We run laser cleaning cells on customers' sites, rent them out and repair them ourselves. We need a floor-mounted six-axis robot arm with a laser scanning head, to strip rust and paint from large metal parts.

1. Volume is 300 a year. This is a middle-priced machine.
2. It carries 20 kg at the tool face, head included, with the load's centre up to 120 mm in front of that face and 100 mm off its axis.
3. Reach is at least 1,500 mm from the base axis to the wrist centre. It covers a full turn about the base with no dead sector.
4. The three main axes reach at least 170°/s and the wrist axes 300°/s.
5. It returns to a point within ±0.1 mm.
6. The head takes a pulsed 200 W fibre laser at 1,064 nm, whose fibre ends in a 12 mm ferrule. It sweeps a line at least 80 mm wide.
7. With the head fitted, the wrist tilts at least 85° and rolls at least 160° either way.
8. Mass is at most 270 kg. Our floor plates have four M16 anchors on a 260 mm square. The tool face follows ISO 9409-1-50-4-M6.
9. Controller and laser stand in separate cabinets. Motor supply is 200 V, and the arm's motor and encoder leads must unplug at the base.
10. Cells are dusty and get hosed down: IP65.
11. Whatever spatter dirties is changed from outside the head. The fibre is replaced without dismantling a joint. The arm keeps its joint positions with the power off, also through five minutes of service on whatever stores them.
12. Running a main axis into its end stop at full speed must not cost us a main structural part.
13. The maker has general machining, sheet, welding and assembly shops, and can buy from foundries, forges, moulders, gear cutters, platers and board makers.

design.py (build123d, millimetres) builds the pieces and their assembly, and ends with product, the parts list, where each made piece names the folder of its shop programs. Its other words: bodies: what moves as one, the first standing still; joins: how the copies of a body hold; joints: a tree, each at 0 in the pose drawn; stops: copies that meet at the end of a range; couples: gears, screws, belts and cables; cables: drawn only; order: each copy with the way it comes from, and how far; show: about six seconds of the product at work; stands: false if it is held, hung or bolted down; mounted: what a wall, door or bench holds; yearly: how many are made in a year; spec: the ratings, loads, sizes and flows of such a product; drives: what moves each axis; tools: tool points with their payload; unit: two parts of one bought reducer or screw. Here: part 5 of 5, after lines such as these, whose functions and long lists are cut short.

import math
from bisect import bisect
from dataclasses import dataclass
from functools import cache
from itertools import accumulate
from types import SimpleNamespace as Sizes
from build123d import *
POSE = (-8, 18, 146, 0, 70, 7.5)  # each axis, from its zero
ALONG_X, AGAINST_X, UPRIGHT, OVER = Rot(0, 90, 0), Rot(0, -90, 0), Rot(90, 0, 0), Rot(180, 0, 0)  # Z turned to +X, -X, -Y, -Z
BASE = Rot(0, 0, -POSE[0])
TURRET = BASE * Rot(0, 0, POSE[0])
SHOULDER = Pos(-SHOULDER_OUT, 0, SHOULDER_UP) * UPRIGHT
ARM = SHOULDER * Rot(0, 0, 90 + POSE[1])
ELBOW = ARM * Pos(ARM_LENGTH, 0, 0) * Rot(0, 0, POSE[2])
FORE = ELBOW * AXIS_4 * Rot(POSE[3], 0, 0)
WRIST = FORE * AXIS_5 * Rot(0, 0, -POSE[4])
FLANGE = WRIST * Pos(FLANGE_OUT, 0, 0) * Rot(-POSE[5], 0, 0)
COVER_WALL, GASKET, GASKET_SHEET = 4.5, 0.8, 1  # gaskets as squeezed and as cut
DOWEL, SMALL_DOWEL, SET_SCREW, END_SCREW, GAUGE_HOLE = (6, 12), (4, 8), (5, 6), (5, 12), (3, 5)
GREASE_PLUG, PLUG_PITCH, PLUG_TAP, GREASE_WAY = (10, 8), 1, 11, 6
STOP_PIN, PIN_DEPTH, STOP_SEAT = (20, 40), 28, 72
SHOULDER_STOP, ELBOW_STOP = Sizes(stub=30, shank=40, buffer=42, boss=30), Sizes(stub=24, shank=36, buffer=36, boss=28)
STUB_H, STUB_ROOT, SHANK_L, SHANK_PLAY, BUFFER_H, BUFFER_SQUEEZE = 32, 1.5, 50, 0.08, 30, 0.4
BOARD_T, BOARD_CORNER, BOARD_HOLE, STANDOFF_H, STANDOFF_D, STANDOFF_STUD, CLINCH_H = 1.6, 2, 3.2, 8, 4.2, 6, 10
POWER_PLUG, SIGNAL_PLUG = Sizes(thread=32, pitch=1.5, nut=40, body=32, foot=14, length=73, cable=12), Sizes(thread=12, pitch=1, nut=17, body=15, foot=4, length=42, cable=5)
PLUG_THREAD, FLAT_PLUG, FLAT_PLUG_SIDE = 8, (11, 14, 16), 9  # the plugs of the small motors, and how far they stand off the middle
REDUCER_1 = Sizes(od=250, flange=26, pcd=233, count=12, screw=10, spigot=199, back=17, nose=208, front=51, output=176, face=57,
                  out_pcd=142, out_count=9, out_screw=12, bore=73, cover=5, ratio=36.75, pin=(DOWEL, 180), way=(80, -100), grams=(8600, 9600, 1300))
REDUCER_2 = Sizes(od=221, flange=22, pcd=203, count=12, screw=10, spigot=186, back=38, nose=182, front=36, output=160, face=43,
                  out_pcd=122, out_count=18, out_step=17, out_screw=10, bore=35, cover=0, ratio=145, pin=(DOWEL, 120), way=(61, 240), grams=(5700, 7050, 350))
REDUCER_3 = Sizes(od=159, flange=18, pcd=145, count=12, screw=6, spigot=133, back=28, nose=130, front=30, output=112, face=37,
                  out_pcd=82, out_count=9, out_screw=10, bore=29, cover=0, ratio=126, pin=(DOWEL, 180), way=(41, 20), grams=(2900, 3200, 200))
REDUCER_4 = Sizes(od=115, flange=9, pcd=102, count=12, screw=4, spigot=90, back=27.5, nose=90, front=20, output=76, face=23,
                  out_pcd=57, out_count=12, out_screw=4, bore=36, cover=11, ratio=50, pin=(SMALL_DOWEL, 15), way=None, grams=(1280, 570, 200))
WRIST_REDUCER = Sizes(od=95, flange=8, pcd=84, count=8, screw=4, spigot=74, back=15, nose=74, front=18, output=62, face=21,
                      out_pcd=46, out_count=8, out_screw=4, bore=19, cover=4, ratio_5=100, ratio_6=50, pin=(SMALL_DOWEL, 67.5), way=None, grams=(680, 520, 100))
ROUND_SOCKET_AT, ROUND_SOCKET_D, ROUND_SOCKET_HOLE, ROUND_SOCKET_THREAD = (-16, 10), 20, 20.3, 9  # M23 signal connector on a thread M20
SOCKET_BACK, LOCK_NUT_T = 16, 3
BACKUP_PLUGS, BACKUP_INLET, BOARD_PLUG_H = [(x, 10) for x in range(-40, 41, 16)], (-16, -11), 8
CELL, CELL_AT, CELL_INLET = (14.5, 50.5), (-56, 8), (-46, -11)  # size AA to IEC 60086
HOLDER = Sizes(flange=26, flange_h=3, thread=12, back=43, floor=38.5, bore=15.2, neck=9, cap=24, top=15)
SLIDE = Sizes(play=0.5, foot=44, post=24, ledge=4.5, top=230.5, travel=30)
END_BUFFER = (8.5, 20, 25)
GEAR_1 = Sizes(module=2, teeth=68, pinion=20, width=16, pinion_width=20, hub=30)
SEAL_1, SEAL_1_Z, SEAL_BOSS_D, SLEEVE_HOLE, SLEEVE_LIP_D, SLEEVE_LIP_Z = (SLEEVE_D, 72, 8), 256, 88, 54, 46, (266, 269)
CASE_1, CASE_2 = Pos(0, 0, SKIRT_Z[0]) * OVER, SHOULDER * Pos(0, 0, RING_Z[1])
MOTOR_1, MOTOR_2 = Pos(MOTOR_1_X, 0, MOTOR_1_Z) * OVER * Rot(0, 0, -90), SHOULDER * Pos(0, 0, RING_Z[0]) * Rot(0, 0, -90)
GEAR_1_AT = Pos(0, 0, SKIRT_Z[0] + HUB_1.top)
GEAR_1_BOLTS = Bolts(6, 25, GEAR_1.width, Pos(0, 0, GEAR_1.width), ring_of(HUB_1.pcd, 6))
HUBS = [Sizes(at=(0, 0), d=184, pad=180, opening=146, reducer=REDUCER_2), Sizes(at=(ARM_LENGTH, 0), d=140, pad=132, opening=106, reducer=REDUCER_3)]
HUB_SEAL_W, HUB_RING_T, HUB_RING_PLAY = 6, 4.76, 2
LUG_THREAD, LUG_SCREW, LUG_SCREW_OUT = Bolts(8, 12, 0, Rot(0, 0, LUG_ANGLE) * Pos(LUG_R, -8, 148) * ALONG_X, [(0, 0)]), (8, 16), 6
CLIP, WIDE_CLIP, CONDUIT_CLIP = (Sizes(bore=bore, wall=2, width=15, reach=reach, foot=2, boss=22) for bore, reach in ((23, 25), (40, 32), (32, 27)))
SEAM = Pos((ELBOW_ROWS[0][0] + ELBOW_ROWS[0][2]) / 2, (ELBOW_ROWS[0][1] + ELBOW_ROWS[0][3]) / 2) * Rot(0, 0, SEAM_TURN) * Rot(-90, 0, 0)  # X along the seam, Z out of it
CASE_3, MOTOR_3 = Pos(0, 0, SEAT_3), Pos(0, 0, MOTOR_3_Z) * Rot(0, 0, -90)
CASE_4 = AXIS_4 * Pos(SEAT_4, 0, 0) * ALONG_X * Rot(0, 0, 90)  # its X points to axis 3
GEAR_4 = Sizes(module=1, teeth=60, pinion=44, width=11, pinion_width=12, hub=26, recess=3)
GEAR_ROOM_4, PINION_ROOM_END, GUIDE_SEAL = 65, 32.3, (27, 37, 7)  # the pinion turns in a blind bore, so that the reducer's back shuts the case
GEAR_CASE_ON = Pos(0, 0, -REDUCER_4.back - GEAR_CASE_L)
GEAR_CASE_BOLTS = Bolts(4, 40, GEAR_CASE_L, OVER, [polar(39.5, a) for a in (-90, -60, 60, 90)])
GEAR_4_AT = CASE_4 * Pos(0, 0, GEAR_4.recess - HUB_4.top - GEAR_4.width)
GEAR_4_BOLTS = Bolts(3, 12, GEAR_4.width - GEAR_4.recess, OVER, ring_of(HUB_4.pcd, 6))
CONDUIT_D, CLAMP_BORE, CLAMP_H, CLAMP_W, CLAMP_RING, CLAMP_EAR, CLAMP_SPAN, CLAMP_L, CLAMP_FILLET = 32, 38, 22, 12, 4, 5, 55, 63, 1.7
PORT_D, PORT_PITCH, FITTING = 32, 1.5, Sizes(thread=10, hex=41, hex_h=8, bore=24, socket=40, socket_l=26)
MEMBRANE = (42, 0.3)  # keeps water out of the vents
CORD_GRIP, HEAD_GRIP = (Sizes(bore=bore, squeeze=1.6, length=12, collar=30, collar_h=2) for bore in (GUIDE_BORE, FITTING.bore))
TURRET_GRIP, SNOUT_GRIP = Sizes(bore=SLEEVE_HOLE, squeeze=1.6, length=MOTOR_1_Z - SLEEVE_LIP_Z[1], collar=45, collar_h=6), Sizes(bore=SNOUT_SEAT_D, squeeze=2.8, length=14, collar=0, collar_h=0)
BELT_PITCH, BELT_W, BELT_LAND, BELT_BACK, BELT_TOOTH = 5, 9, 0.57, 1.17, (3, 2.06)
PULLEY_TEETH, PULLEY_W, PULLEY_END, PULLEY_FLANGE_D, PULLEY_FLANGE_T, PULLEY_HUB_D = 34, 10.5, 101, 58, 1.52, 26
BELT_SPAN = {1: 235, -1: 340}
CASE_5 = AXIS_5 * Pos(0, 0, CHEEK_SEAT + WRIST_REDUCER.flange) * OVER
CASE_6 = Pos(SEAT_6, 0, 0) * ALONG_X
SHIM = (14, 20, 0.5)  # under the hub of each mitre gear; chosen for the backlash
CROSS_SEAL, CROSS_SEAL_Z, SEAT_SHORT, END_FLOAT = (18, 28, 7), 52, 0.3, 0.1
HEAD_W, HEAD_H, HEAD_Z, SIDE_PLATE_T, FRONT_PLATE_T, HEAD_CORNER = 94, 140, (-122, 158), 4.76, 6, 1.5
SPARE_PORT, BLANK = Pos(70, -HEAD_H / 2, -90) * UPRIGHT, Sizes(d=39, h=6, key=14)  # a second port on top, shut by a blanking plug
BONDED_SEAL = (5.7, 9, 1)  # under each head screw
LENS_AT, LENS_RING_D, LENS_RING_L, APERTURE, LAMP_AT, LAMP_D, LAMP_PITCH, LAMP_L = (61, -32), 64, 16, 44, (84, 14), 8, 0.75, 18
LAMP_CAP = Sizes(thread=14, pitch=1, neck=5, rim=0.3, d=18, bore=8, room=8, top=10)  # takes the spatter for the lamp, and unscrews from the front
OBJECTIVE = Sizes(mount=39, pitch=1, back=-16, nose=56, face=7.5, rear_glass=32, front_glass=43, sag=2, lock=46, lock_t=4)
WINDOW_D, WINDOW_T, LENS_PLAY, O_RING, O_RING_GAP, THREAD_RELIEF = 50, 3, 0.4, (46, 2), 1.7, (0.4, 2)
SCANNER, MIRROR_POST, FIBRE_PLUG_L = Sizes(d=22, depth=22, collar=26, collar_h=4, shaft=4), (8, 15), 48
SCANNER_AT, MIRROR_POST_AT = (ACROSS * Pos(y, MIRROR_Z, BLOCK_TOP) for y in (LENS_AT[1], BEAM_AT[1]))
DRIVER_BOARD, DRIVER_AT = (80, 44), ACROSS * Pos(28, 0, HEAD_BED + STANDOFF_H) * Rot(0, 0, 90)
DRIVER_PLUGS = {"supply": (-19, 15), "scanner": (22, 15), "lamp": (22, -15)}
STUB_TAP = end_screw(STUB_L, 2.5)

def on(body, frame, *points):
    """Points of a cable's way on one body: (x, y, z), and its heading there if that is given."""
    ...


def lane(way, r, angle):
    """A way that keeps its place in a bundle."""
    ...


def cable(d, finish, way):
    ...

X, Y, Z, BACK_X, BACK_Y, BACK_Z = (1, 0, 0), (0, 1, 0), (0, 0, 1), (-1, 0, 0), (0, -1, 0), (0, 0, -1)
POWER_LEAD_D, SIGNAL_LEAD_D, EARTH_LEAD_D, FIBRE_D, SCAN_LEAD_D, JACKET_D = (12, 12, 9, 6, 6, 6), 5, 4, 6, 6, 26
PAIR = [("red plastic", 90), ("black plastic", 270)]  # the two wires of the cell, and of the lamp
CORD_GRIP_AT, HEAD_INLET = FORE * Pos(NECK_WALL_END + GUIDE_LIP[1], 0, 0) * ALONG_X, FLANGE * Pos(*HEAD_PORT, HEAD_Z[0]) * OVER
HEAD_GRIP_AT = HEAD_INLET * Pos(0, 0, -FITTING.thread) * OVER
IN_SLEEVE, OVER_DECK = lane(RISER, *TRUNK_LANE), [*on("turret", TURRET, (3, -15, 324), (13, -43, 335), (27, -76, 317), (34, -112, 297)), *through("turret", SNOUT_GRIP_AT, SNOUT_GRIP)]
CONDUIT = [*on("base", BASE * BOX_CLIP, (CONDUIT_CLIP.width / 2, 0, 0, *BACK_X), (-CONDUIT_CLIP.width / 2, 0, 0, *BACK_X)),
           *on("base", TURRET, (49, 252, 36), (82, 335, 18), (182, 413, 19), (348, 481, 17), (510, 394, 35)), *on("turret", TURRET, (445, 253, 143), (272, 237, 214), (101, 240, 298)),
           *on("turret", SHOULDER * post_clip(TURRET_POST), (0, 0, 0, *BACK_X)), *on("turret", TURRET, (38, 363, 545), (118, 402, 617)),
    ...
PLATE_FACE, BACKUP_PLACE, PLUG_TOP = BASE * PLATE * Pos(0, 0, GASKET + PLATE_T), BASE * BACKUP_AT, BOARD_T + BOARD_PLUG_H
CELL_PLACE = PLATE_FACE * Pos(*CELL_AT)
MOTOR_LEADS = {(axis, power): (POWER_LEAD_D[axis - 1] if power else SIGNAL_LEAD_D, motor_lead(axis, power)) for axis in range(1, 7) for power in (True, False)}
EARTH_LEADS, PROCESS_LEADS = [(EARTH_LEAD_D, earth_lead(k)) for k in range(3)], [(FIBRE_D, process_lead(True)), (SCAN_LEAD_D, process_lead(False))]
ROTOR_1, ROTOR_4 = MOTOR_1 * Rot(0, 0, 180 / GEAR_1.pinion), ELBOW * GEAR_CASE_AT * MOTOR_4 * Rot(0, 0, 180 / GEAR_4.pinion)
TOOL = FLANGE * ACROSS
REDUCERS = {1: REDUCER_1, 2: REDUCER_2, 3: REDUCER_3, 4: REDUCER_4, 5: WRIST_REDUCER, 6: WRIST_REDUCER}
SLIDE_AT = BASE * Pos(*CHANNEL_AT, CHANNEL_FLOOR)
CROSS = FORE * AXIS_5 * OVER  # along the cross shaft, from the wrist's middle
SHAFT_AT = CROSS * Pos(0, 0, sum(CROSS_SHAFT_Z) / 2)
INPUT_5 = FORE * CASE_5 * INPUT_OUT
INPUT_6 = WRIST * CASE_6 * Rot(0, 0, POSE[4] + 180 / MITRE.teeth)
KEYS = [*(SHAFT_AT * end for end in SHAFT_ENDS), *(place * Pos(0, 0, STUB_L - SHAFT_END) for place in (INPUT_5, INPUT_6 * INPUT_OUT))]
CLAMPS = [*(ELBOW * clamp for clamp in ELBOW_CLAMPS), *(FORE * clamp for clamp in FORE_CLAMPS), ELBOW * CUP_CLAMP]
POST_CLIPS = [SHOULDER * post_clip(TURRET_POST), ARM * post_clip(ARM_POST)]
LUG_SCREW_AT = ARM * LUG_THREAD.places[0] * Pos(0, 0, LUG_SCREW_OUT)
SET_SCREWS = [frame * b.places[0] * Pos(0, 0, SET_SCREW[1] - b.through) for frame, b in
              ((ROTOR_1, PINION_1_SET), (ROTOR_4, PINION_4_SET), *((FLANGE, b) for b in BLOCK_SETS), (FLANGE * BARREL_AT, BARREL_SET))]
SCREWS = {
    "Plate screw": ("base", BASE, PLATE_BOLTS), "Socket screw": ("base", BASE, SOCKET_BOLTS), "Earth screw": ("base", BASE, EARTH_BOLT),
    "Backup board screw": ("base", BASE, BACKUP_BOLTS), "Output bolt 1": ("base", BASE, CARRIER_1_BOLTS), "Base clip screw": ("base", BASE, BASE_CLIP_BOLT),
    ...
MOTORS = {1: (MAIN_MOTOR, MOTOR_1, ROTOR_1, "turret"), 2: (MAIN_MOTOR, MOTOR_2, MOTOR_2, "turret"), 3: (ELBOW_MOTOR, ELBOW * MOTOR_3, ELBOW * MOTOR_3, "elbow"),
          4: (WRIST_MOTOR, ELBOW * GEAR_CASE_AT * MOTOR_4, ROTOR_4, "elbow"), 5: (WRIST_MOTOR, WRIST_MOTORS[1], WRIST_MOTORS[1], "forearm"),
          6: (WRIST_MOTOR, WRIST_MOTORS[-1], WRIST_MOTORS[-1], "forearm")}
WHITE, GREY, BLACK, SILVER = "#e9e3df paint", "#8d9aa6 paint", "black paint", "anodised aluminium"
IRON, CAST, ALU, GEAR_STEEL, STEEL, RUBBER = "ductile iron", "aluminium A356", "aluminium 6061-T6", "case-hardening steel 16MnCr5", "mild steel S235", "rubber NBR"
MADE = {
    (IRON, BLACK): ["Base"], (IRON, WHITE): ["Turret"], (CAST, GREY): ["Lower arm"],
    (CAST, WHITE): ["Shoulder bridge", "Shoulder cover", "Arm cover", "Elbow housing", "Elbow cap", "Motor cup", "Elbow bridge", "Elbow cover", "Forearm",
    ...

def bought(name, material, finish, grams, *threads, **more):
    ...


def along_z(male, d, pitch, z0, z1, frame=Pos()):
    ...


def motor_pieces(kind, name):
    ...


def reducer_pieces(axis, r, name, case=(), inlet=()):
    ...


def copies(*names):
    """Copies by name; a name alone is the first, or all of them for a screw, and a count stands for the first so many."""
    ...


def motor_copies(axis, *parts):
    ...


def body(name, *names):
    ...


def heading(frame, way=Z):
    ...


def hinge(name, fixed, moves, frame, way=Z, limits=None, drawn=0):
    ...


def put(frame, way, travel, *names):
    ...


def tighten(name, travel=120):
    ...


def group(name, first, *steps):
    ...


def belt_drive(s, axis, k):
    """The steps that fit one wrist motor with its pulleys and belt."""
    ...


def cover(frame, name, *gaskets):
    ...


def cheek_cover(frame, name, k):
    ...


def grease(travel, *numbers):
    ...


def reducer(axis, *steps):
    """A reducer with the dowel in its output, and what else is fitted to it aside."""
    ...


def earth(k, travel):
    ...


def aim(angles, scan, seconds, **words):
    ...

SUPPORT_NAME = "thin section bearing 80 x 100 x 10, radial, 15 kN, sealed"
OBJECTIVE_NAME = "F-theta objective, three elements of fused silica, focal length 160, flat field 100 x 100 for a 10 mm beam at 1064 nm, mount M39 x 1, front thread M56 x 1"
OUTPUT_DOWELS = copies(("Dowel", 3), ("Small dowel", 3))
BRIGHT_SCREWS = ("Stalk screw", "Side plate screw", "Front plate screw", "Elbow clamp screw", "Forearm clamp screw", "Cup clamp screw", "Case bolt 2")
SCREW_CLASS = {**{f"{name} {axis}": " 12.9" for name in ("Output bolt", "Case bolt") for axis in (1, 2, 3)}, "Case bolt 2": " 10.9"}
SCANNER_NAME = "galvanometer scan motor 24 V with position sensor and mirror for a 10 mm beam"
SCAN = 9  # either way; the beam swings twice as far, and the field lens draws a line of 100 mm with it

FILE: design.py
# Each main axis meets its buffer a little beyond its range. The controller keeps links apart that two axes together could bring to meet,
# and while this head is fitted it keeps axes 4 and 6 within 180 degrees for the conduit, and axis 5 within 95, at which the head clears the forearm at every angle of axis 6
RANGES = [(-180, 180), (-105, 155), (-95, 163), (-270, 270), (-145, 145), (-360, 360)]

product = {
    "name": "Six-axis robot arm with laser cleaning head",
    "yearly": 300,
    "pieces": {
        **{name: {"folder": name.lower().replace(" ", "_"), "material": material, "finish": finish} for (material, finish), names in MADE.items() for name in names},
        **{name: {"bought": f"ISO4762 M{b.d}x{b.length}{SCREW_CLASS.get(name, '')}", **({"finish": "zinc steel"} if name in BRIGHT_SCREWS else {})} for name, (_, _, b) in SCREWS.items()},
        **motor_pieces("Main", "AC servo motor 2 kW, 200 V, 9.5 N m (30 peak), up to 5000 rpm, with shaft seal, 24 V brake and absolute encoder, frame 130"),
        **motor_pieces("Elbow", "AC servo motor 1.2 kW, 200 V, 3.8 N m (11.4 peak), up to 5000 rpm, with shaft seal, 24 V brake and absolute encoder, frame 80"),
        **motor_pieces("Wrist", "AC servo motor 400 W, 200 V, 1.27 N m (3.8 peak), up to 6000 rpm, with shaft seal, 24 V brake and absolute encoder, frame 60"),
        **reducer_pieces(1, REDUCER_1, "hollow cycloidal reducer, 36.75 to 1, 980 N m, tilting moment 2450 N m (4900 peak)", inlet=GEAR_1_BOLTS.threads(GEAR_1_AT.inverse() * CASE_1)),
        **reducer_pieces(2, REDUCER_2, "cycloidal reducer, 145 to 1, 1225 N m"),
        **reducer_pieces(3, REDUCER_3, "cycloidal reducer, 126 to 1, 412 N m"),
        **reducer_pieces(4, REDUCER_4, "strain wave reducer, hollow high-torque unit 25, 50 to 1, 51 N m", GEAR_CASE_BOLTS.threads(GEAR_CASE_ON.inverse()),
                         GEAR_4_BOLTS.threads(GEAR_4_AT.inverse() * CASE_4)),
        **reducer_pieces(5, WRIST_REDUCER, "strain wave reducer, high-torque unit 20 with input shaft, 100 to 1, 52 N m", inlet=STUB_TAP.threads(Pos())),
        **reducer_pieces(6, WRIST_REDUCER, "strain wave reducer, high-torque unit 20 with input shaft, 50 to 1, 33 N m", inlet=STUB_TAP.threads(Pos())),
        **{name: bought(f"timing belt round-tooth 5 mm, 9 wide, endless, {length} long, {length // BELT_PITCH} teeth", "rubber", "black rubber", length / 33, flexible=True)
           for name, s in (("Short belt", 1), ("Long belt", -1)) for length in [2 * BELT_SPAN[s] + PULLEY_TEETH * BELT_PITCH]},
        "Mitre gear": bought("spiral mitre gear, module 1.5, 28 teeth, hardened and ground, keyed bore 14, sold as a pair", "alloy steel", "blackened steel", 105),
        "Shim": bought("shim ring {} x {} x {}, steel, DIN 988".format(*SHIM), "steel", "bright steel", 0.6),
        "Support outer ring": bought(SUPPORT_NAME, "bearing steel", "ground steel", 85), "Support inner ring": bought(SUPPORT_NAME, "bearing steel", "ground steel", 66),
        "Cross bearing outer ring": {"bought": "BEARING 6002"}, "Cross bearing inner ring": {"bought": "BEARING 6002"},
        "Key": bought("parallel key DIN6885 A 5 x 5 x 10, steel C45", "steel C45", "bright steel", 1.7),
        "Set screw": {"bought": "ISO4026 M{}x{}".format(*SET_SCREW)}, "Washer": {"bought": "ISO7089 M5"}, "Dowel": {"bought": "ISO2338 {}x{}".format(*DOWEL)},
        "Lug screw": {"bought": "ISO4026 M{}x{}".format(*LUG_SCREW)}, "O-ring": {"bought": "ORING {}x{}".format(*O_RING)}, "Clinch stand-off": {"bought": f"STANDOFF M3x{CLINCH_H}"},
        "Small dowel": {"bought": "ISO2338 {}x{}".format(*SMALL_DOWEL)},
        "Stop pin": bought("hardened dowel pin {} m6 x {}, steel, ISO 8734".format(*STOP_PIN), "hardened steel, 60 HRC", "ground steel", 97),
        "End buffer": bought("polyurethane rubber buffer {1} x {2}, bore {0}, 90 Shore A, ISO 10069".format(*END_BUFFER), "rubber", "black rubber", 8),
        **{name: bought(f"polyurethane rubber buffer bush {stop.buffer} x {BUFFER_H} for a pin of {stop.stub}, 90 Shore A", "rubber", "#d8cdc2 plastic", grams)
           for name, stop, grams in (("Shoulder buffer", SHOULDER_STOP, 24), ("Elbow buffer", ELBOW_STOP, 20))},
        "Bonded seal": bought("bonded seal M5, {} x {} x {}, nitrile".format(*BONDED_SEAL), "zinc steel", "zinc steel", 0.25),
        "Vent membrane": bought(f"self-adhesive vent membrane {MEMBRANE[0]} mm, water-repellent acrylic copolymer on nylon, IP67", "acrylic", "black plastic", 0.3),
        **{name: bought(f"split sealing insert for a bore of {g.bore}, {leads}, nbr", "rubber", "black rubber", grams) for name, g, leads, grams in (
            ("Turret insert", TURRET_GRIP, "thirteen cables of 4 to 12 mm", 24), ("Snout insert", SNOUT_GRIP, "nine cables of 4 to 9 mm", 26),
            ("Cord grip", CORD_GRIP, "four cables of 5 and 6 mm", 6), ("Head insert", HEAD_GRIP, "two cables of 6 mm", 7))},
        "Grease plug": bought("taper screw plug DIN906 M10x1, steel, hexagon socket 5", STEEL, "zinc steel", 3.9, along_z(True, GREASE_PLUG[0], PLUG_PITCH, 0, -GREASE_PLUG[1])),
        **{name: bought("rotary shaft seal {} x {} x {}, type A, {}".format(*size, rubber), "rubber", "black rubber", grams)
           for name, size, rubber, grams in (("Sleeve seal", SEAL_1, "nbr", 37), ("Guide seal", GUIDE_SEAL, "nbr", 7), ("Cross seal", CROSS_SEAL, "fkm", 5))},
        **{name: bought(f"axial face seal {hub.opening} x {hub.opening + 2 * HUB_SEAL_W} x 10, nbr", "rubber", "black rubber", hub.opening / 5)
           for name, hub in zip(("Shoulder seal", "Elbow seal"), HUBS)},
        **{name: bought(f"cable clamp, rubber-lined P-clip DIN 3016, {c.bore} x {c.width}, for M6", STEEL, "zinc steel", grams)
           for name, c, grams in (("Harness clip", CLIP, 20), ("Base clip", WIDE_CLIP, 28), ("Conduit clip", CONDUIT_CLIP, 24))},
        "Hatch plug": bought("sealing plug 70 mm, flat head 76, EPDM", "rubber", "#e9e3df plastic", 14),
        "Panel socket": bought("heavy-duty panel connector size 24 B with two levers, 500 V, coded modules with 6 contacts of 70 A, 3 of 40 A, 24 of 10 A, and earth", "aluminium", "dark grey paint", 390),
        "Encoder socket": bought("round panel socket M23, keyed, 19 poles, 60 V, 7 A, mounting thread M20 x 1.5", "brass", "nickel", 45, along_z(True, ROUND_SOCKET_D, 1.5, 0, -ROUND_SOCKET_THREAD)),
        "Cell": bought("lithium thionyl chloride primary cell ER14505, size AA, 3.6 V, 2.4 Ah, not rechargeable", "steel", "nickel", 18),
        "Cell holder": bought("panel battery holder for one AA cell, with two leads, mounting thread M20 x 1.5, IP67", "PA6", "black plastic", 9,
                              *(along_z(True, ROUND_SOCKET_D, 1.5, *ends) for ends in ((0, -HOLDER.thread), (HOLDER.flange_h, HOLDER.neck)))),
        "Cell cap": bought("screw cap M20 x 1.5 of a panel battery holder, with contact spring and seal", "PA6", "black plastic", 4,
                           along_z(False, ROUND_SOCKET_D, 1.5, HOLDER.flange_h, CELL[1] - HOLDER.floor)),
        "Blanking plug": bought("blanking plug M32 x 1.5 with sealing lip, IP68", "PA6", "black plastic", 14, along_z(True, PORT_D, PORT_PITCH, 0, -FITTING.thread)),
        "Earth lug": bought("bare ring terminal 4 mm2, M5", "copper, tinned", "tin", 1.5), "Earth nut": {"bought": "ISO4032 M5"},
        "Earth lock washer": bought("spring lock washer M5, DIN 127 B, 5.1 x 9.2 x 1.2", "zinc steel", "zinc steel", 0.36),
        "Lock nut": bought("gland lock nut M20 x 1.5", "brass", "nickel", 4.5, along_z(False, ROUND_SOCKET_D, 1.5, 0, LOCK_NUT_T)),
        "Stand-off": bought("board pillar M3 x 8 with a stud of 6, brass", "brass", "brass", 1.8, along_z(True, 3, 0.5, 0, -STANDOFF_STUD),
                            along_z(False, 3, 0.5, STANDOFF_H, STANDOFF_H - STANDOFF_STUD)),
        "Power plug": bought("round motor plug M32, keyed, 6 poles, 500 V, 46 A", "aluminium", WHITE, 130, along_z(False, POWER_PLUG.thread, POWER_PLUG.pitch, 0, PLUG_THREAD)),
        "Encoder plug": bought("round signal plug M12, keyed, 8 poles", "brass", WHITE, 25, along_z(False, SIGNAL_PLUG.thread, SIGNAL_PLUG.pitch, 0, PLUG_THREAD)),
        "Head fitting": bought("straight fitting M32 x 1.5 for corrugated conduit 32", "PA6", "light grey plastic", 30, along_z(True, PORT_D, PORT_PITCH, 0, -FITTING.thread)),
        "Emission lamp": bought("panel indicator lamp 8 mm, LED, 24 V DC, white, IP67, with a neck M14 x 1 for a screw cap", "brass", "chrome", 9,
                                along_z(True, LAMP_D, LAMP_PITCH, 0, -LAMP_L), along_z(True, LAMP_CAP.thread, LAMP_CAP.pitch, 0, LAMP_CAP.neck)),
        "Lamp cap": bought("clear screw cap M14 x 1 of a panel indicator lamp, acrylic, with seal", "acrylic", "clear", 1.9,
                           along_z(False, LAMP_CAP.thread, LAMP_CAP.pitch, LAMP_CAP.rim, LAMP_CAP.neck)),
        "Objective": bought(OBJECTIVE_NAME, "aluminium", "black anodised aluminium", 35, along_z(True, OBJECTIVE.mount, OBJECTIVE.pitch, 0, OBJECTIVE.back),
                            along_z(True, OBJECTIVE.nose, OBJECTIVE.pitch, GASKET, OBJECTIVE.face)),
        "Field lens": bought(OBJECTIVE_NAME, "glass", "#12b84a plastic", 45),
        "Lock ring": bought("lock ring M39 x 1 for lens mounts, 46 x 4, aluminium", "aluminium", "black anodised aluminium", 5, along_z(False, OBJECTIVE.mount, OBJECTIVE.pitch, 0, OBJECTIVE.lock_t)),
        "Window": bought("protective window 50 x 3, fused silica, coated for 1064 nm", "glass", "clear", 13),
        "Collimator lens": bought("collimator lens 25 mm, focal length 60, fused silica, coated for 1064 nm", "glass", "clear", 5),
        "Fibre plug": bought("end of an armoured robot-grade delivery fibre, 200 W, with quartz cap, ferrule 12, break-monitor loop, least bend radius 50", "stainless steel 304", "bright steel", 70),
        "Fixed mirror": bought("plane mirror 14 x 20, coated for 1064 nm, on a post of 8 mm", "stainless steel 304", "chrome", 12),
        "Scanner case": bought(SCANNER_NAME, "steel", "blackened steel", 55), "Scanner mirror": bought(SCANNER_NAME, "steel", "chrome", 5),
    },
    "bodies": dict([
        body("base", "Base", "Reducer 1 output"), body("stop slide", "Stop slide"),
        body("turret", "Turret", "Reducer 1 case", "Reducer 2 case", "Sleeve seal", ("Power plug", 2), ("Encoder plug", 2), "Grease plug-2", "Grease plug-3", "Shoulder bridge",
             "Shoulder gasket", "Shoulder cover", "Harness clip-1", "Stop pin", ("Shoulder pin", 2), ("Shoulder buffer", 2), "Dowel-4", "Dowel-5", "Turret insert", "Snout insert",
             "Base clip-2", "Turret post", "Conduit clip-2"),
        body("centre gear", "Centre gear", "Reducer 1 input"), body("rotor 1", "Pinion 1", "Set screw-1"), body("rotor 2", "Reducer 2 input"),
        body("lower arm", "Lower arm", "Reducer 2 output", "Reducer 3 output", "Arm gasket", "Arm cover", "Shoulder seal", "Elbow seal", "Harness clip-2", "Harness clip-3",
             "Shoulder ring", "Elbow ring", "Dowel-2", "Dowel-3", "Grease plug-4", "Grease plug-5", "Earth lug-3", "Earth lock washer-3", "Lug screw", "Arm post", "Conduit clip-3"),
        body("elbow", "Elbow housing", "Reducer 3 case", "Reducer 4 case", "Motor cup", "Cup gasket", "Cap gasket", "Elbow cap", "Elbow bridge", "Elbow gasket", "Elbow cover", "Gear case",
             "Grease plug-6", "Grease plug-7", "Grease plug-8", "Harness clip-4", ("Clamp saddle", 2), ("Clamp cap", 2), ("Glide ring", 2), "Guide seal", "Nose ring", "Support outer ring-1",
             "Elbow pin", "Elbow buffer", "Dowel-6", "Dowel-7", "Clamp saddle-5", "Clamp cap-5", "Glide ring-5"),
        body("rotor 3", "Reducer 3 input"), body("gear 4", "Gear 4", "Reducer 4 input"), body("rotor 4", "Pinion 4", "Set screw-2"),
        body("forearm", "Forearm", "Reducer 4 output", "Reducer 5 case", "Cable guide", "Hatch plug", ("Cheek gasket", 2), ("Eye gasket", 2), "Near cheek cover", "Far cheek cover",
             ("Motor plate", 2), ("Washer", 8), "Short belt", "Long belt", "Support inner ring-1", "Support outer ring-2", "Cord grip", ("Vent membrane", 2), "Small dowel-1",
             *(f"{name}-{k}" for name in ("Clamp saddle", "Clamp cap", "Glide ring") for k in (3, 4))),
        body("rotor 5", "Motor pulley-1", "Pulley flange-1"), body("input 5", "Reducer 5 input", "Wrist pulley-1", "Pulley flange-2", "Key-3"),
        body("wrist", "Wrist body", "Reducer 5 output", "Reducer 6 case", "Support inner ring-2", "Bearing carrier", ("Cross bearing outer ring", 2), "Cross seal", "Small dowel-2",
             "Grease plug-9", "Grease plug-10"),
        body("rotor 6", "Motor pulley-2", "Pulley flange-3"),
        body("cross shaft", "Cross shaft", ("Key", 2), ("Cross bearing inner ring", 2), "Shim-1", "Mitre gear-1", "Wrist pulley-2", "Pulley flange-4"),
        body("input 6", "Reducer 6 input", "Key-4", "Shim-2", "Mitre gear-2"),
        body("tool", "Tool flange", "Reducer 6 output", "Adapter", "Small dowel-3", "Dowel-8", "Dowel-9", "Dowel-10", "Head housing", "Side gasket", "Side plate", "Front gasket", "Front plate",
             "Emission lamp", "Lamp cap", "Lens gasket", "Objective", "Lock ring", "Lens ring", ("O-ring", 2), "Field lens", "Window", "Optics block", "Collimator barrel", "Collimator lens", "Fibre plug", "Fixed mirror",
             "Scanner case", ("Stand-off", 4), ("Bonded seal", 4), "Driver board", "Head fitting", "Head insert", "Blanking plug", *(f"Set screw-{k}" for k in range(3, 7))),
        body("mirror", "Scanner mirror"),
    ]),
    "joins": [*([copy, host, "press"] for host, names in (
        ("Base-1", ["Cable sleeve"]), ("Connector plate-1", [("Clinch stand-off", 4)]),
        ("Turret-1", ["Sleeve seal", "Stop pin", "Dowel-4", "Dowel-5", "Turret insert", "Snout insert"]), ("Lower arm-1", ["Shoulder seal", "Elbow seal"]),
        ("Elbow housing-1", ["Dowel-6", "Dowel-7"]), ("Gear case-1", ["Guide seal"]), ("Nose ring-1", ["Support outer ring-1"]), ("Forearm-1", ["Cable guide", "Hatch plug"]),
        ("Cable guide-1", ["Cord grip"]), ("Bearing carrier-1", [("Cross bearing outer ring", 2), "Support inner ring-2", "Cross seal"]), ("Cross shaft-1", [("Cross bearing inner ring", 2)]),
        ("Adapter-1", ["Dowel-8", "Dowel-9", "Dowel-10"]), ("Head fitting-1", ["Head insert"]), ("Elbow pin-1", ["Elbow buffer"]),
        *((f"Shoulder pin-{k}", [f"Shoulder buffer-{k}"]) for k in (1, 2)),
        *((f"Reducer {axis} output-1", [dowel]) for axis, dowel in zip(REDUCERS, OUTPUT_DOWELS))) for copy in copies(*names)),
        # one ring of each support bearing finds its own place when its axis is bolted up, and retaining compound sets round it, as round the shanks of the stop pins;
        # gaskets without screws have an adhesive back
        *([copy, host, "glue"] for host, names in (
            ("Forearm-1", ["Support inner ring-1", "Support outer ring-2", ("Eye gasket", 2)]), ("Near cheek cover-1", ["Vent membrane-1"]), ("Far cheek cover-1", ["Vent membrane-2"]),
            ("Turret-1", [("Shoulder pin", 2)]), ("Elbow housing-1", ["Elbow pin"]), ("Base-1", [("End buffer", 2)]), ("Head housing-1", ["Side gasket", "Front gasket"]), ("Collimator barrel-1", ["Collimator lens"])) for copy in copies(*names))],
    "joints": [
        hinge("axis 1", "base", "turret", CASE_1, BACK_Z, RANGES[0], POSE[0]), hinge("axis 2", "turret", "lower arm", CASE_2, Z, RANGES[1], POSE[1]),
        hinge("axis 3", "lower arm", "elbow", ELBOW * CASE_3, Z, RANGES[2], POSE[2]), hinge("axis 4", "elbow", "forearm", ELBOW * CASE_4, Z, RANGES[3], POSE[3]),
        hinge("axis 5", "forearm", "wrist", FORE * CASE_5, Z, RANGES[4], POSE[4]), hinge("axis 6", "wrist", "tool", WRIST * CASE_6, BACK_Z, RANGES[5], POSE[5]),
        hinge("scan", "tool", "mirror", FLANGE * SCANNER_AT, Z, (-SCAN, SCAN)),
        {**hinge("stop slide", "base", "stop slide", SLIDE_AT, Y, (-SLIDE.travel, SLIDE.travel)), "type": "slide"},
        hinge("centre gear", "turret", "centre gear", GEAR_1_AT), hinge("gear 4", "elbow", "gear 4", ELBOW * GEAR_4_AT), hinge("input 5", "forearm", "input 5", INPUT_5),
        hinge("input 6", "wrist", "input 6", INPUT_6), hinge("cross shaft", "wrist", "cross shaft", SHAFT_AT),
        *(hinge(f"rotor {axis}", carrier, f"rotor {axis}", at) for axis, (_, at, _, carrier) in MOTORS.items()),
    ],
    # From 173 degrees either way the pin of the turret pushes the slide ahead of it, and at 182.5 onto a buffer. The buffers take an overrun at teaching speed;
    # at full speed they close, and pin and slide bear the blow as steel on steel, to be changed afterwards
    "stops": [{"joint": "stop slide", "at": s * SLIDE.travel, "between": ["Stop slide-1", f"End buffer-{k}"]} for s, k in ((-1, 1), (1, 2))],
    "couples": [
        *({"follows": follows, "drive": f"axis {axis}", "ratio": ratio, "between": [f"Reducer {axis} input-1", f"Reducer {axis} output-1"], "unit": True} for axis, follows, ratio in (
            (1, "centre gear", -REDUCER_1.ratio), (2, "rotor 2", REDUCER_2.ratio), (3, "rotor 3", -REDUCER_3.ratio), (4, "gear 4", -REDUCER_4.ratio),
            (5, "input 5", WRIST_REDUCER.ratio_5), (6, "input 6", WRIST_REDUCER.ratio_6))),
        {"follows": "rotor 1", "drive": "centre gear", "ratio": GEAR_1.teeth / GEAR_1.pinion, "between": ["Pinion 1-1", "Centre gear-1"]},
        {"follows": "rotor 4", "drive": "gear 4", "ratio": -GEAR_4.teeth / GEAR_4.pinion, "between": ["Pinion 4-1", "Gear 4-1"]},
        {"follows": "cross shaft", "drive": "input 6", "ratio": -1, "between": ["Mitre gear-1", "Mitre gear-2"]},
        {"follows": "rotor 5", "drive": "input 5", "between": ["Motor pulley-1", "Wrist pulley-1"], "belt": "Short belt-1"},
        {"follows": "rotor 6", "drive": "cross shaft", "between": ["Motor pulley-2", "Wrist pulley-2"], "belt": "Long belt-1"},
    ],
    # rated and peak: the motor's torque through its gearing, less the losses, or the reducer's rating where that is less
    "drives": [*({"joint": f"axis {axis}", "by": motor_copies(axis, "stator", "rotor"), "rated": rated, "peak": peak, "speed": speed, "brake": True, **({"with": "axis 5"} if axis == 6 else {})}
                 for axis, rated, peak, speed in ((1, 950, 2450, 190), (2, 1170, 3060, 205), (3, 400, 1020, 210), (4, 51, 127, 400), (5, 52, 107, 360), (6, 33, 73, 610))),
               {"joint": "scan", "by": ["Scanner case-1", "Scanner mirror-1"], "rated": 0.007, "peak": 0.013, "speed": 6000}],
    "tools": [{"on": "Tool flange-1", "at": FLANGE.position, "payload_kg": 20}],
    # Supply, from the controller's cabinet, whose two-channel stop circuit cuts the amplifiers, the brakes and the laser:
    #   200 V three-phase from six amplifiers, by the panel socket and one power lead a motor: axes 1 and 2 14 A (42 peak) on 2.5 mm2 and contacts of 70 A,
    #     axis 3 7 A (21) on 1.5 mm2 and 40 A, axes 4 to 6 2.6 A (8) on 0.5 mm2 and 10 A
    #   24 V, 3 A from the six brake outputs, on a pair in each power lead
    #   5 V, 1 A and six serial pairs from the encoder inputs, by the encoder socket, the backup board and one lead an encoder; a 3.6 V cell in the connector plate keeps the turns,
    #     and the board's store bridges eight minutes while the cell is changed
    #   earth from the panel socket to a screw each on the connector plate, the base and the lower arm, and in each power lead to the link that carries its motor
    # From the laser's cabinet, in the conduit:
    #   200 W of pulsed light at 1064 nm, by the fibre, whose break-monitor loop lies in the laser's interlock
    #   24 V, 1 A, the scan signal of 2 to 10 V and its enable, by the scanner lead to the driver board, which feeds the scan motor and its sensor; a pair in that lead brings
    #     READY back to the interlock, closed only while the mirror really swings, and a pair from the laser's own emission output lights the lamp
    "cables": [
        cable(CONDUIT_D, "black rubber", CONDUIT), cable(JACKET_D, "light grey plastic", [IN_SLEEVE[-1], *OVER_DECK[:-1]]),
        *(cable(d, "black rubber" if axis < 3 else "light grey plastic", way) for (axis, _), (d, way) in MOTOR_LEADS.items()),
        *(cable(d, "grey plastic", way) for d, way in PROCESS_LEADS), *(cable(d, "green plastic", way) for d, way in EARTH_LEADS),
        cable(7, "grey plastic", [*on("base", PLATE_FACE * Pos(*ROUND_SOCKET_AT), (0, 0, -ROUND_SOCKET_THREAD, *BACK_Z), (0, 0, -20, *BACK_Z), (0, 7, -36), (0, 22.5, -42.5), (0, 38, -36)),
                                  *on("base", BACKUP_PLACE, (*BACKUP_INLET, PLUG_TOP, *BACK_Z))]),
        *(cable(1.5, finish, lane([*on("base", CELL_PLACE, (0, 0, -HOLDER.back, *BACK_Z), (1, 12, -57), (6, 36, -50)), *on("base", BACKUP_PLACE, (*CELL_INLET, PLUG_TOP, *BACK_Z))], 1, turn))
          for finish, turn in PAIR),
        cable(4, "grey plastic", [*on("tool", FLANGE * DRIVER_AT, (*DRIVER_PLUGS["scanner"], PLUG_TOP, *Z)), *on("tool", FLANGE, (80, 8, 34), (91, -30, 70), (88, -41, 104)),
                                  *on("tool", FLANGE * SCANNER_AT, (-8, -7, SCANNER.collar_h, *BACK_Z))]),
        *(cable(1.5, finish, lane([*on("tool", FLANGE * DRIVER_AT, (*DRIVER_PLUGS["lamp"], PLUG_TOP, *Z)), *on("tool", FLANGE, (74, 34, 70), (*LAMP_AT, HEAD_Z[1] - LAMP_L, *Z))], 1, turn))
          for finish, turn in PAIR),
    ],
    # Input gears 2 and 3 are screwed to their motors first and go in with them. The harness is laid before its clips and inserts close; each grease room is filled when it is shut,
    # and then plugged. The fibre's end is pushed through conduit and fitting, and the split insert closes round the fibre
    "order": [
        {"put": ["Base-1"]}, put(BASE, Z, 160, "Cable sleeve"), put(BASE, Z, 80, ("End buffer", 2), "Stop slide"), put(BASE, Z, 80, "Stop keeper"), tighten("Keeper screw"),
        group("plate", ["Connector plate"], put(PLATE_FACE, Z, 20, ("Clinch stand-off", 4)), put(PLATE_FACE, Z, 40, "Panel socket", "Encoder socket", "Washer-9"), put(PLATE_FACE, Z, 60, "Cell holder"),
              tighten("Socket screw"), tighten("Earth screw"), *earth(1, 30), put(PLATE_FACE, BACK_Z, 30, "Earth nut", "Lock nut-1"), put(PLATE_FACE, BACK_Z, 60, "Lock nut-2"),
              put(PLATE_FACE, BACK_Z, 30, "Backup board"), tighten("Backup board screw")),
        *cover(PLATE_FACE, "@plate", "Plate gasket"), tighten("Plate screw"), put(PLATE_FACE, Z, 70, "Cell"), put(PLATE_FACE, Z, 30, "Cell cap"),
        reducer(1, put(TURRET, Z, 40, "Centre gear"), tighten("Centre gear screw")),
        group("turret", ["Turret"], put(TURRET, BACK_Z, 60, "Stop pin"), put(SHOULDER, Z, 200, ("Shoulder pin", 2), "Dowel-4", "Dowel-5"), put(SHOULDER, Z, 120, ("Shoulder buffer", 2)),
              put(TURRET, BACK_Z, 100, "Sleeve seal"), put(TURRET, BACK_Z, 100, "@reducer 1"), tighten("Case bolt 1")),
        put(TURRET, Z, 160, "@turret"), tighten("Output bolt 1", 180), *earth(2, 140), tighten("Base earth screw", 140), put(BASE, BACK_Z, 120, "Base clip-1"), tighten("Base clip screw"),
        put(BASE, BACK_Z, 30, "Floor plate"), tighten("Floor screw"),
        put(TURRET, Z, 400, "Turret insert"), put(TURRET, X, 220, "Base clip-2"), tighten("Neck clip screw", 220), put(SHOULDER, Z, 60, "Snout insert"),
        group("motor 1", motor_copies(1), put(ROTOR_1, Z, 60, "Pinion 1"), put(SET_SCREWS[0], Z, 80, "Set screw-1")),
        put(MOTOR_1, BACK_Z, 400, "@motor 1"), tighten("Motor bolt 1", 350), put(MOTOR_1, X, 80, "Power plug-1", "Encoder plug-1"),
        reducer(2), put(CASE_2, Z, 200, "@reducer 2"), tighten("Case bolt 2", 200), put(MOTOR_2, BACK_Z, 240, *motor_copies(2)), tighten("Motor bolt 2", 240), tighten("Input screw 2", 200),
        put(MOTOR_2, X, 30, "Power plug-2", "Encoder plug-2"),

        put(ARM, Z, 150, "Lower arm"), put(ARM, Z, 100, "Shoulder ring", "Elbow ring"), tighten("Output bolt 2"), *grease(220, 1, 2, 3, 4), put(LUG_SCREW_AT, Z, 30, "Lug screw"),
        reducer(3), reducer(4, put(ELBOW, BACK_X, 30, "Gear 4"), tighten("Gear screw 4")),
        group("gear case", ["Gear case"], put(ROTOR_4, BACK_Z, 20, "Guide seal")),
        group("motor 4", motor_copies(4), put(ROTOR_4, Z, 40, "Pinion 4"), put(SET_SCREWS[1], Z, 50, "Set screw-2"), put(ROTOR_4, Z, 60, "@gear case"), tighten("Motor screw 4", 150)),
        group("nose ring", ["Nose ring"], put(ELBOW, X, 30, "Support outer ring-1", "Support inner ring-1")),
        group("elbow", ["Elbow housing"], put(ELBOW, Z, 80, "Elbow pin", "Dowel-6", "Dowel-7"), put(ELBOW, Z, 60, "Elbow buffer"), put(ELBOW, Z, 100, "@reducer 3"), tighten("Case bolt 3"),
              put(ELBOW, BACK_Z, 150, *motor_copies(3)), tighten("Motor bolt 3", 220), tighten("Input screw 3"), put(ELBOW, X, 100, "@reducer 4"), tighten("Case screw 4"),
              {"put": ["@motor 4"], "path": [heading(ELBOW, move) for move in ((-45, 0, 0), (-30, 14, 0), (-260, 0, 0))]},
              tighten("Gear case screw", 300), *grease(300, 7, 8), put(ELBOW, X, 80, "@nose ring"), tighten("Nose ring screw")),
        put(ELBOW, BACK_Z, 100, "@elbow"), tighten("Output bolt 3"), *grease(200, 5, 6), put(ELBOW, BACK_Z, 160, "Cup gasket"), put(ELBOW, BACK_Z, 160, "Motor cup"), tighten("Cup screw", 160),
        put(FORE, X, 80, "Forearm"), tighten("Output screw 4", 560), put(FORE, X, 640, "Cable guide"), put(FORE, X, 560, "Cord grip"), put(FORE, X, 220, "Hatch plug"),
        put(FORE, X, 200, "Wrist body"), reducer(5, put(INPUT_5, X, 60, "Key-3")), put(FORE, Z, 80, "@reducer 5"), tighten("Case screw 5"), tighten("Output screw 5", 180),
        group("cross shaft", ["Bearing carrier"], put(CROSS, BACK_Z, 40, "Support outer ring-2", "Support inner ring-2"), put(CROSS, BACK_Z, 40, "Cross seal"),
              put(CROSS, BACK_Z, 30, "Cross bearing outer ring-1", "Cross bearing inner ring-1"), put(CROSS, Z, 80, "Cross shaft"),
              put(CROSS, Z, 30, "Cross bearing outer ring-2", "Cross bearing inner ring-2"), put(CROSS, BACK_Z, 30, "Shim-1"), put(CROSS, X, 60, ("Key", 2)),
              put(CROSS, BACK_Z, 30, "Mitre gear-1"), tighten("Shaft mitre screw")),
        put(CROSS, Z, 120, "@cross shaft"), tighten("Carrier screw"),
        reducer(6, put(WRIST, BACK_X, 30, "Shim-2"), put(KEYS[3], X, 60, "Key-4"), put(WRIST, BACK_X, 30, "Mitre gear-2"), tighten("Input mitre screw")),
        put(WRIST, X, 100, "@reducer 6"), tighten("Case screw 6"), *grease(30, 9, 10), *belt_drive(1, 5, 1), *belt_drive(-1, 6, 2),
        put(FLANGE, X, 40, "Tool flange"), tighten("Output screw 6"),
        group("adapter", ["Adapter"], put(FLANGE, BACK_X, 20, "Dowel-8"), put(FLANGE, X, 20, "Dowel-9", "Dowel-10")), put(FLANGE, X, 40, "@adapter"), tighten("Adapter screw"),
        put(FLANGE, X, 40, "Head housing"), put(FLANGE, X, 110, ("Bonded seal", 4)), tighten("Head screw"),
        group("fitting", ["Head fitting"], put(HEAD_GRIP_AT, Z, 30, "Head insert")), put(HEAD_INLET, Z, 40, "@fitting"), put(FLANGE * SPARE_PORT, Z, 30, "Blanking plug"),
        put(FLANGE, X, 110, ("Stand-off", 4)), put(FLANGE, X, 110, "Driver board"), tighten("Driver board screw"),
        group("collimator", ["Collimator barrel"], put(FLANGE, Z, 20, "Collimator lens"), put(FLANGE, BACK_Z, 30, "Fibre plug"), put(SET_SCREWS[5], Z, 30, "Set screw-6")),
        group("optics", ["Optics block"], put(FLANGE, X, 70, "Scanner case", "Scanner mirror"), put(FLANGE, X, 70, "Fixed mirror"), put(FLANGE, BACK_Z, 50, "@collimator"),
              *(put(SET_SCREWS[k], Z, 40, f"Set screw-{k + 1}") for k in (2, 3, 4))),
        put(FLANGE, X, 110, "@optics"), tighten("Block screw"),
        group("front", ["Front plate"], put(FLANGE, Z, 25, "Lens gasket"), put(FLANGE, Z, 40, "Objective", "Field lens", "Emission lamp"), put(FLANGE, Z, 30, "Lamp cap"), put(FLANGE, BACK_Z, 25, "Lock ring")),
        *cover(TOOL, "Side plate", "Side gasket"), tighten("Side plate screw"), *cover(FLANGE, "@front", "Front gasket"), tighten("Front plate screw"),
        group("window", ["Lens ring"], *(put(FLANGE, BACK_Z, 25, name) for name in ("O-ring-2", "Window", "O-ring-1"))), put(FLANGE, Z, 30, "@window"),
        put(ARM, Z, 40, "Shoulder seal", "Elbow seal"), put(SHOULDER, Z, 60, "Shoulder bridge"), tighten("Snout screw"), put(ELBOW, Z, 150, "Elbow bridge"), tighten("Stalk screw", 160),
        *earth(3, 80), tighten("Arm earth screw"), put(ARM, Z, 80, ("Harness clip", 4)), tighten("Shoulder clip screw"), tighten("Arm clip screw"), tighten("Elbow clip screw"),
        *cover(ARM, "Arm cover", "Arm gasket"), tighten("Arm cover screw"), tighten("Arm blanking screw"),
        *cover(SHOULDER, "Shoulder cover", "Shoulder gasket"), tighten("Shoulder cover screw"), tighten("Shoulder blanking screw"),
        *cover(ELBOW, "Elbow cover", "Elbow gasket"), tighten("Elbow cover screw"), *cover(ELBOW * SEAM, "Elbow cap", "Cap gasket"), tighten("Elbow cap screw"),
        *cheek_cover(FORE, "Near cheek cover", 1), tighten("Near cover screw"), tighten("Near blanking screw"), tighten("Near panel screw"),
        *cheek_cover(FORE * OVER, "Far cheek cover", 2), tighten("Far cover screw"), tighten("Far blanking screw"), tighten("Far panel screw"),
        *(put(FORE, BACK_Y, 60, (name, 4)) for name in ("Clamp saddle", "Glide ring", "Clamp cap")), tighten("Elbow clamp screw"), tighten("Forearm clamp screw"),
        *(put(CLAMPS[-1], Z, 60, f"{name}-5") for name in ("Clamp saddle", "Glide ring", "Clamp cap")), tighten("Cup clamp screw"),
        put(ARM, BACK_Z, 60, "Arm post"), tighten("Arm post screw"), put(POST_CLIPS[1], Z, 60, "Conduit clip-3"), tighten("Arm post clip screw"),
        put(SHOULDER, BACK_Z, 260, "Turret post"), tighten("Turret post screw", 260), put(POST_CLIPS[0], Z, 60, "Conduit clip-2"), tighten("Turret post clip screw"),
        put(BASE, Y, 60, "Conduit clip-1"), tighten("Box clip screw"),
    ],
    "show": [aim((-20, 9, -26, 15, -13, 91), 0, 1.3), {"light": True, "seconds": 0.2},
             aim((-2, 5, -20, 0, -11, 83), SCAN, 0.8, steady=True), aim((17, 9, -27, -15, -13, 74), -SCAN, 0.8, steady=True), aim((16, 16, -39, -15, -18, 73), SCAN, 0.5),
             aim((-1, 12, -32, 0, -16, 83), -SCAN, 0.8, steady=True), aim((-18, 16, -38, 15, -17, 92), SCAN, 0.8, steady=True), aim((0,) * 6, 0, 1.2)],
    "stands": False,
    "mounted": ["Base-1"],
    "spec": {"grams": 235000, "volts": 200, "mates": [["Tool flange-1", "PCD 50"], ["Base-1", "holes 260"]]},
}
